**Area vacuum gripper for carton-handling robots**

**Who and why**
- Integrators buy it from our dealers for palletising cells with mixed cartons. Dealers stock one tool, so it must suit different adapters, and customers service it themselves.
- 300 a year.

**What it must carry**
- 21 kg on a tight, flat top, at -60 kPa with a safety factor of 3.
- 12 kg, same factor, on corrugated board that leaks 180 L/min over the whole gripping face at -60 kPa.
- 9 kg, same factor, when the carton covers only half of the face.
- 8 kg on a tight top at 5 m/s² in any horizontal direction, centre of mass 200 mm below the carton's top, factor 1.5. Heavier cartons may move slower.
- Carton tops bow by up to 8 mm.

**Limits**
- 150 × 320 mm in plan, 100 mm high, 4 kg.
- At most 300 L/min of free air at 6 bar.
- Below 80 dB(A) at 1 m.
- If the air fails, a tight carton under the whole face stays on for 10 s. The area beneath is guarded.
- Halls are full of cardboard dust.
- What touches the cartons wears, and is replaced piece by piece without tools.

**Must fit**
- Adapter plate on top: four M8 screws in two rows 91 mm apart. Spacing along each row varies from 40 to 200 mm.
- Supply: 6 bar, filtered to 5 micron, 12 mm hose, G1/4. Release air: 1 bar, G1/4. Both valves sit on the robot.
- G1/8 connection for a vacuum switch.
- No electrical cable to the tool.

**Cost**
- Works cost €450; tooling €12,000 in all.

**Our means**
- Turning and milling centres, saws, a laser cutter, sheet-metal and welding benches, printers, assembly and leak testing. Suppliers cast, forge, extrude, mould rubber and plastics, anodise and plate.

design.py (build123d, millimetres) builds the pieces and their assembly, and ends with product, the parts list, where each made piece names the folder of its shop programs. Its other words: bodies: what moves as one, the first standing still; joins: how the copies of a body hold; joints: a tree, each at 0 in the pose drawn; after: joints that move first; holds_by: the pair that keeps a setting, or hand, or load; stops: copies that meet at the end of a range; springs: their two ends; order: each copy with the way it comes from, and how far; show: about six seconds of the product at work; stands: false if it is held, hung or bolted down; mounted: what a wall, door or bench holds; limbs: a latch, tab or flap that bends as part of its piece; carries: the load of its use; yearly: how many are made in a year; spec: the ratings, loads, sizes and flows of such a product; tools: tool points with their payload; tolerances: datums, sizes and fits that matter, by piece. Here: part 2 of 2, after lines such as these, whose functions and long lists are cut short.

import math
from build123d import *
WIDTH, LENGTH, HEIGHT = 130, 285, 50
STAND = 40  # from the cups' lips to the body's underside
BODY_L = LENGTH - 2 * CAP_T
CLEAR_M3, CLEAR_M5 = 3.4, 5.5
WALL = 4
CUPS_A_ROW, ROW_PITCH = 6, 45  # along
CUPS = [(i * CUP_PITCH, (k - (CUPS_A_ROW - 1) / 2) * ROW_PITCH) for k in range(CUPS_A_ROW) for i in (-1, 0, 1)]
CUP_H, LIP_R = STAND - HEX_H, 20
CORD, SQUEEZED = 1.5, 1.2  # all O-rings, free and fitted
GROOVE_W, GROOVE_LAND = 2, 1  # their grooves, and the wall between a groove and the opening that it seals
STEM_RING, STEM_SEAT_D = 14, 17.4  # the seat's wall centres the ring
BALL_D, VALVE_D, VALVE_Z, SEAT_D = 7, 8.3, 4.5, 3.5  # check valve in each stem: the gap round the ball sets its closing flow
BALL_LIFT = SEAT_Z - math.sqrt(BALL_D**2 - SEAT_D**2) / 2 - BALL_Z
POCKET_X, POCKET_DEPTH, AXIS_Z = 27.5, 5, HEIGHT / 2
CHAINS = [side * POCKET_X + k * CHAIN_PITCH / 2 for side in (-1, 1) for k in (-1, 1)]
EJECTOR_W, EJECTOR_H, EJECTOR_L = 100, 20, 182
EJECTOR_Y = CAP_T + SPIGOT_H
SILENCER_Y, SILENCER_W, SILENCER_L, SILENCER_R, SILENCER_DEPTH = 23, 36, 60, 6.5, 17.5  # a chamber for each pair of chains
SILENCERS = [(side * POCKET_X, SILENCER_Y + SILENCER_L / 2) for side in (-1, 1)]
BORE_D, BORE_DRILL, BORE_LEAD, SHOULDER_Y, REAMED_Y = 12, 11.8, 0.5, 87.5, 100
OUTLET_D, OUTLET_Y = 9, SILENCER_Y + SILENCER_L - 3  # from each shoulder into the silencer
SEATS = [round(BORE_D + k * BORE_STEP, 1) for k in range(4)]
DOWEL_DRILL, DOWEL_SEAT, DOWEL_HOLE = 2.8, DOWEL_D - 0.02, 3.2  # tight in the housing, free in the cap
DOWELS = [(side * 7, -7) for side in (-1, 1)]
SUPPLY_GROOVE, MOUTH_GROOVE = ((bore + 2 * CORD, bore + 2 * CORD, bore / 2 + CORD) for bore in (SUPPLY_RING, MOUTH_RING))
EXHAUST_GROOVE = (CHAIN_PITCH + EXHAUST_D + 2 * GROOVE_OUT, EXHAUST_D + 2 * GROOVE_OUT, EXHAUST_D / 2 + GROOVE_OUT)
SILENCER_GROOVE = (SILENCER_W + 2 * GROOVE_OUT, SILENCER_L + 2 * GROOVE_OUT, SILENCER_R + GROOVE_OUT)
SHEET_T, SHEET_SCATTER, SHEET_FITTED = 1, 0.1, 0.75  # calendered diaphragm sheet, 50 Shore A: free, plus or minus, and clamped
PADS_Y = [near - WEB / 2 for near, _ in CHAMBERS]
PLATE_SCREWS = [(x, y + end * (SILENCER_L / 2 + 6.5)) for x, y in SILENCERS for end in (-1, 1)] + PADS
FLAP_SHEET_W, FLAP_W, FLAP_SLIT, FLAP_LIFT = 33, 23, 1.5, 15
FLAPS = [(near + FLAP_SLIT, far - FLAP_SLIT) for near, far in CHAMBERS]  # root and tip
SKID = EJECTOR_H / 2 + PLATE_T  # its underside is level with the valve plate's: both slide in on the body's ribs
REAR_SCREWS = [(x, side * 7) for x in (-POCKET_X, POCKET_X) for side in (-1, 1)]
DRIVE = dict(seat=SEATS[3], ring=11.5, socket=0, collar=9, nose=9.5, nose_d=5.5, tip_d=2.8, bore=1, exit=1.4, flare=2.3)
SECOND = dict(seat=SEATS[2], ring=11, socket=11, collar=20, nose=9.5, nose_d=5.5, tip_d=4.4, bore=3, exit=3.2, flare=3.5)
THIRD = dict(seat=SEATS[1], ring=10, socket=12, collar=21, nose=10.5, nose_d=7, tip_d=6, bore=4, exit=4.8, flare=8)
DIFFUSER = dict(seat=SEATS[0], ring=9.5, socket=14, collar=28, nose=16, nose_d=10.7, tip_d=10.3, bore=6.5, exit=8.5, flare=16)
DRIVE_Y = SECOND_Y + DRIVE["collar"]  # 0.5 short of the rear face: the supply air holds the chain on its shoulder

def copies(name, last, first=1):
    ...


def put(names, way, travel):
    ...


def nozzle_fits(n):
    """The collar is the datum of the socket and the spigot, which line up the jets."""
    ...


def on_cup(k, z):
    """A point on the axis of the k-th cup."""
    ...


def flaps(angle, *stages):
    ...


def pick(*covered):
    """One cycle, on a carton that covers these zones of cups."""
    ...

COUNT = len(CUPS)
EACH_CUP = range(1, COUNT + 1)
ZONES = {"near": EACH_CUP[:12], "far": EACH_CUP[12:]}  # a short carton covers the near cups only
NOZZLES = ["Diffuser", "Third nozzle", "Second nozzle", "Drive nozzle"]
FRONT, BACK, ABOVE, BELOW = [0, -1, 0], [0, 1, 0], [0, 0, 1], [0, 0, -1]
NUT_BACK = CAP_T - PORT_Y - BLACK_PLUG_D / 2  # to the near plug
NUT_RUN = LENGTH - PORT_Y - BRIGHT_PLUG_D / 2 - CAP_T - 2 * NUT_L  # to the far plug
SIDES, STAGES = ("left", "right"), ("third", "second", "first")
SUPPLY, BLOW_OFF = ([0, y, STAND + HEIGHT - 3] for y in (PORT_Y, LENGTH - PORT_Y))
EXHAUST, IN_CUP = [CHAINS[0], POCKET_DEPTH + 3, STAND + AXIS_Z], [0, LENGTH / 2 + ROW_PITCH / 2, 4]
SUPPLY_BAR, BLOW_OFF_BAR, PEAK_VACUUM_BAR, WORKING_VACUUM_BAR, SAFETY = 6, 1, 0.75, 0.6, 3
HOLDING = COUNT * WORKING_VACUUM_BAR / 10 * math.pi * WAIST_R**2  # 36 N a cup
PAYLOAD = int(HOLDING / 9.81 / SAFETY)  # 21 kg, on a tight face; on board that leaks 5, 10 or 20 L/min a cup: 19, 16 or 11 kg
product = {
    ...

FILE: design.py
    "stops": [
        *[{"joint": f"{side} far nut", "at": NUT_RUN, "between": [f"Sliding nut-{2 * k + 2}", f"Bright plug-{2 - k}"]} for k, side in enumerate(SIDES)],
        *[{"joint": f"{side} far nut", "at": 0, "between": [f"Sliding nut-{2 * k + 2}", f"Sliding nut-{2 * k + 1}"]} for k, side in enumerate(SIDES)],
        *[{"joint": f"{side} near nut", "at": -NUT_BACK, "between": [f"Sliding nut-{2 * k + 1}", f"Black plug-{k + 1}"]} for k, side in enumerate(SIDES)],
        *[{"joint": f"{side} near nut", "at": NUT_RUN, "between": [f"Sliding nut-{2 * k + 1}", f"Sliding nut-{2 * k + 2}"]} for k, side in enumerate(SIDES)],
        *[{"joint": f"check valve {k}", "at": at, "between": [f"Check ball-{k}", f"{seat}-{k}"]} for k in EACH_CUP for at, seat in ((0, "Strainer"), (BALL_LIFT, "Cup stem"))],
    ],
    # Each cup is its own spring: the neck stays on the stem while the lip rises
    "springs": [{"copy": f"Suction cup-{k}", "from": ["frame", on_cup(k, CUP_H)], "to": [f"{zone} lips", on_cup(k, 0)]} for zone, cups in ZONES.items() for k in cups],
    "limbs": [
        {"name": f"{side} {stage} flap", "of": f"Flap sheet-{k + 1}", "box": [[-FLAP_W / 2 - 0.5, root, -1], [FLAP_W / 2 + 0.5, tip + 0.3, SHEET_T + 1]],
         "at": [(2 * k - 1) * POCKET_X, EJECTOR_Y + root, STAND + AXIS_Z - EJECTOR_H / 2], "axis": [1, 0, 0], "range": [0, FLAP_LIFT]}
        for k, side in enumerate(SIDES) for stage, (root, tip) in zip(STAGES, FLAPS)
    ],
    "order": [
        {"put": ["Body-1"]},
        put(copies("Stem seal", COUNT), BELOW, 10),
        put(copies("Cup stem", COUNT), BELOW, 15),
        put(copies("Check ball", COUNT), BELOW, 30),
        put(copies("Strainer", COUNT), BELOW, 25),
        # Each chain is pressed together upright, to its shoulders, with 2 kN at most; its spigots and O-rings are greased
        *[{"group": f"chain {k}", "steps": [step for name in NOZZLES for step in (put([f"{name}-{k}"], BACK, 15), put([f"{name} seal-{k}"], BACK, 25))]}
          for k in range(1, 5)],
        {"group": "rear cover", "steps": [
            {"put": ["Distributor-1"]},
            *[put([f"Cross plug, thread sealant-{k}"], [side, 0, 0], 10) for k, side in enumerate((-1, 1), 1)],
            put([*copies("Mouth seal", 4), "Supply seal-2"], FRONT, 10),
        ]},
        {"group": "flaps", "steps": [{"put": ["Valve plate-1"]}, put(copies("Flap sheet", 2) + copies("Silencer seal", 2), ABOVE, 10)]},
        {"group": "exhaust end", "steps": [{"put": ["Exhaust cap-1"]}, put(["Cap gasket-1", "Supply seal-1", *copies("Exhaust seal", 2)], BACK, 15)]},
        {"group": "ejector", "steps": [
            {"put": ["Ejector housing-1"]},
            put(copies("Dowel", 2), FRONT, 15),
            *[put([f"@chain {k}"], BACK, 105) for k in range(1, 5)],
            put(["@rear cover"], BACK, 10),
            put(copies("Distributor screw, thread lock", len(REAR_SCREWS)), BACK, 25),
            put(copies("Silencer", 4), BELOW, 25),
            put(["@flaps"], BELOW, 10),
            put(copies("Plate screw, thread lock", len(PLATE_SCREWS)), BELOW, 20),
            put(["@exhaust end"], FRONT, 20),
            put(copies("Cap screw", 10, 9), FRONT, 40),
        ]},
        # The unit is tried for leaks at 6 bar before it goes in
        put(["@ejector"], FRONT, 210),
        put(copies("Cap screw", 4), FRONT, 40),
        {"group": "plain end", "steps": [{"put": ["Plain cap-1"]}, put(["Cap gasket-2"], FRONT, 15)]},
        put(["@plain end"], BACK, 15),
        put(copies("Cap screw", 8, 5), BACK, 40),
        put(["Sliding nut-2", "Sliding nut-4"], FRONT, 80),
        put(["Sliding nut-1", "Sliding nut-3"], FRONT, 55),
        *[{"group": f"plug {k}", "steps": [{"put": [name]}, put([f"Plug seal-{k}"], BELOW, 10)]} for k, name in enumerate(copies("Black plug", 2) + copies("Bright plug", 2), 1)],
        *[put([f"@plug {k}"], ABOVE, 25) for k in range(1, 5)],
        # Wetted with water, a cup goes on with about 12 N; dry, it holds 50 N and more
        put(copies("Suction cup", COUNT), BELOW, 20),
    ],
    "tools": [{"on": "Suction cup-8", "at": [0, LENGTH / 2 - ROW_PITCH / 2, 0], "payload_kg": PAYLOAD}],
    "carries": [{"on": copies("Cup stem", COUNT), "newtons": round(HOLDING)}],
    "stands": False,
    "mounted": copies("Sliding nut", 4),
    "show": [
        # The nuts are set for the adapter
        {"move": {f"{side} far nut": 140 for side in SIDES}, "seconds": 0.8},
        {"move": {f"{side} near nut": 62 for side in SIDES}, "seconds": 0.6},
        *pick("near", "far"),
        *pick("near"),
    ],
    # The chains' fits and end play, and the squeeze of the O-rings and flap sheets, rest on these
    "tolerances": {
        **{name: nozzle_fits(n) for name, n in zip(NOZZLES, (DIFFUSER, THIRD, SECOND, DRIVE))},
        "Body": {"datums": [[0, 0, 0], [0, BODY_L / 2, WALL / 2]], "features": [
            {"at": [x + STEM_SEAT_D / 2 - 1, y, SQUEEZED], "place": 0.05} for x, y in (CUPS[0], CUPS[-1])]},
        "Exhaust cap": {"datums": [[0, EJECTOR_Y, AXIS_Z + 10], *[[x + DOWEL_HOLE / 2, EJECTOR_Y - 2, AXIS_Z + z] for x, z in DOWELS]], "features": [
            {"at": [x, EJECTOR_Y - SQUEEZED, AXIS_Z + (h - GROOVE_W) / 2], "place": 0.04}
            for x, (_, h, _) in ((0, SUPPLY_GROOVE), (-POCKET_X, EXHAUST_GROOVE), (POCKET_X, EXHAUST_GROOVE))]},
        "Ejector housing": {"datums": [[EJECTOR_W / 2 - 1, EJECTOR_L, 0], *[[x, DRIVE_Y - 2, SEATS[-1] / 2] for x in (CHAINS[0], CHAINS[-1])]], "features": [
            {"at": [x, SHOULDER_Y, (OUTLET_D + BORE_DRILL) / 4], "place": 0.1} for x in CHAINS]},
        "Distributor": {"datums": [[0, 1 - SKID, 0], *[[x + CLEAR_M3 / 2, z, -1] for x, z in (REAR_SCREWS[0], REAR_SCREWS[-1])]], "features": [
            {"at": [x, (h - GROOVE_W) / 2, -SQUEEZED], "place": 0.04} for x, (_, h, _) in ((0, SUPPLY_GROOVE), *[(x, MOUTH_GROOVE) for x in CHAINS])]},
        "Valve plate": {"datums": [[0, SILENCER_Y, 0], *[[x + CLEAR_M3 / 2, y, -2] for x, y in (PLATE_SCREWS[0], PLATE_SCREWS[-1])]], "features": [
            {"at": [0, PADS_Y[1], -SHEET_FITTED], "place": 0.04},
            *[{"at": [x + (SILENCER_GROOVE[0] - GROOVE_W) / 2, y, -SQUEEZED], "place": 0.04} for x, y in SILENCERS]]},
        "Flap sheet": {"datums": [[FLAP_SHEET_W / 2 - 1, PADS_Y[1], 0]], "features": [{"at": [FLAP_SHEET_W / 2 - 1, PADS_Y[1], SHEET_T], "place": SHEET_SCATTER}]},
    },
    "spec": {
        "size": [LENGTH, WIDTH, STAND + HEIGHT],
        "grams": 3000,
        "mates": [["Exhaust cap-1", "G1/4"], ["Plain cap-1", "G1/4"], ["Exhaust cap-1", "G1/8"], ["Plain cap-1", "G1/8"], ["Sliding nut-1", "M8"]],
        "g2_per_hz": 0.01,  # on a robot's wrist
        "loads": [{"in": "Distributor-1", "bar": SUPPLY_BAR}, {"in": "Body-1", "bar": BLOW_OFF_BAR}],
        "flows": [
            {"of": "air", "bar": SUPPLY_BAR, "in": SUPPLY, "out": EXHAUST, "bore": DRIVE["bore"]},
            {"of": "air", "bar": -PEAK_VACUUM_BAR, "in": IN_CUP, "out": EXHAUST, "open": flaps(FLAP_LIFT, *STAGES), "bore": SECOND["bore"]},
            {"of": "air", "bar": BLOW_OFF_BAR, "in": BLOW_OFF, "out": IN_CUP, "bore": SEAT_D},
        ],
    },
}
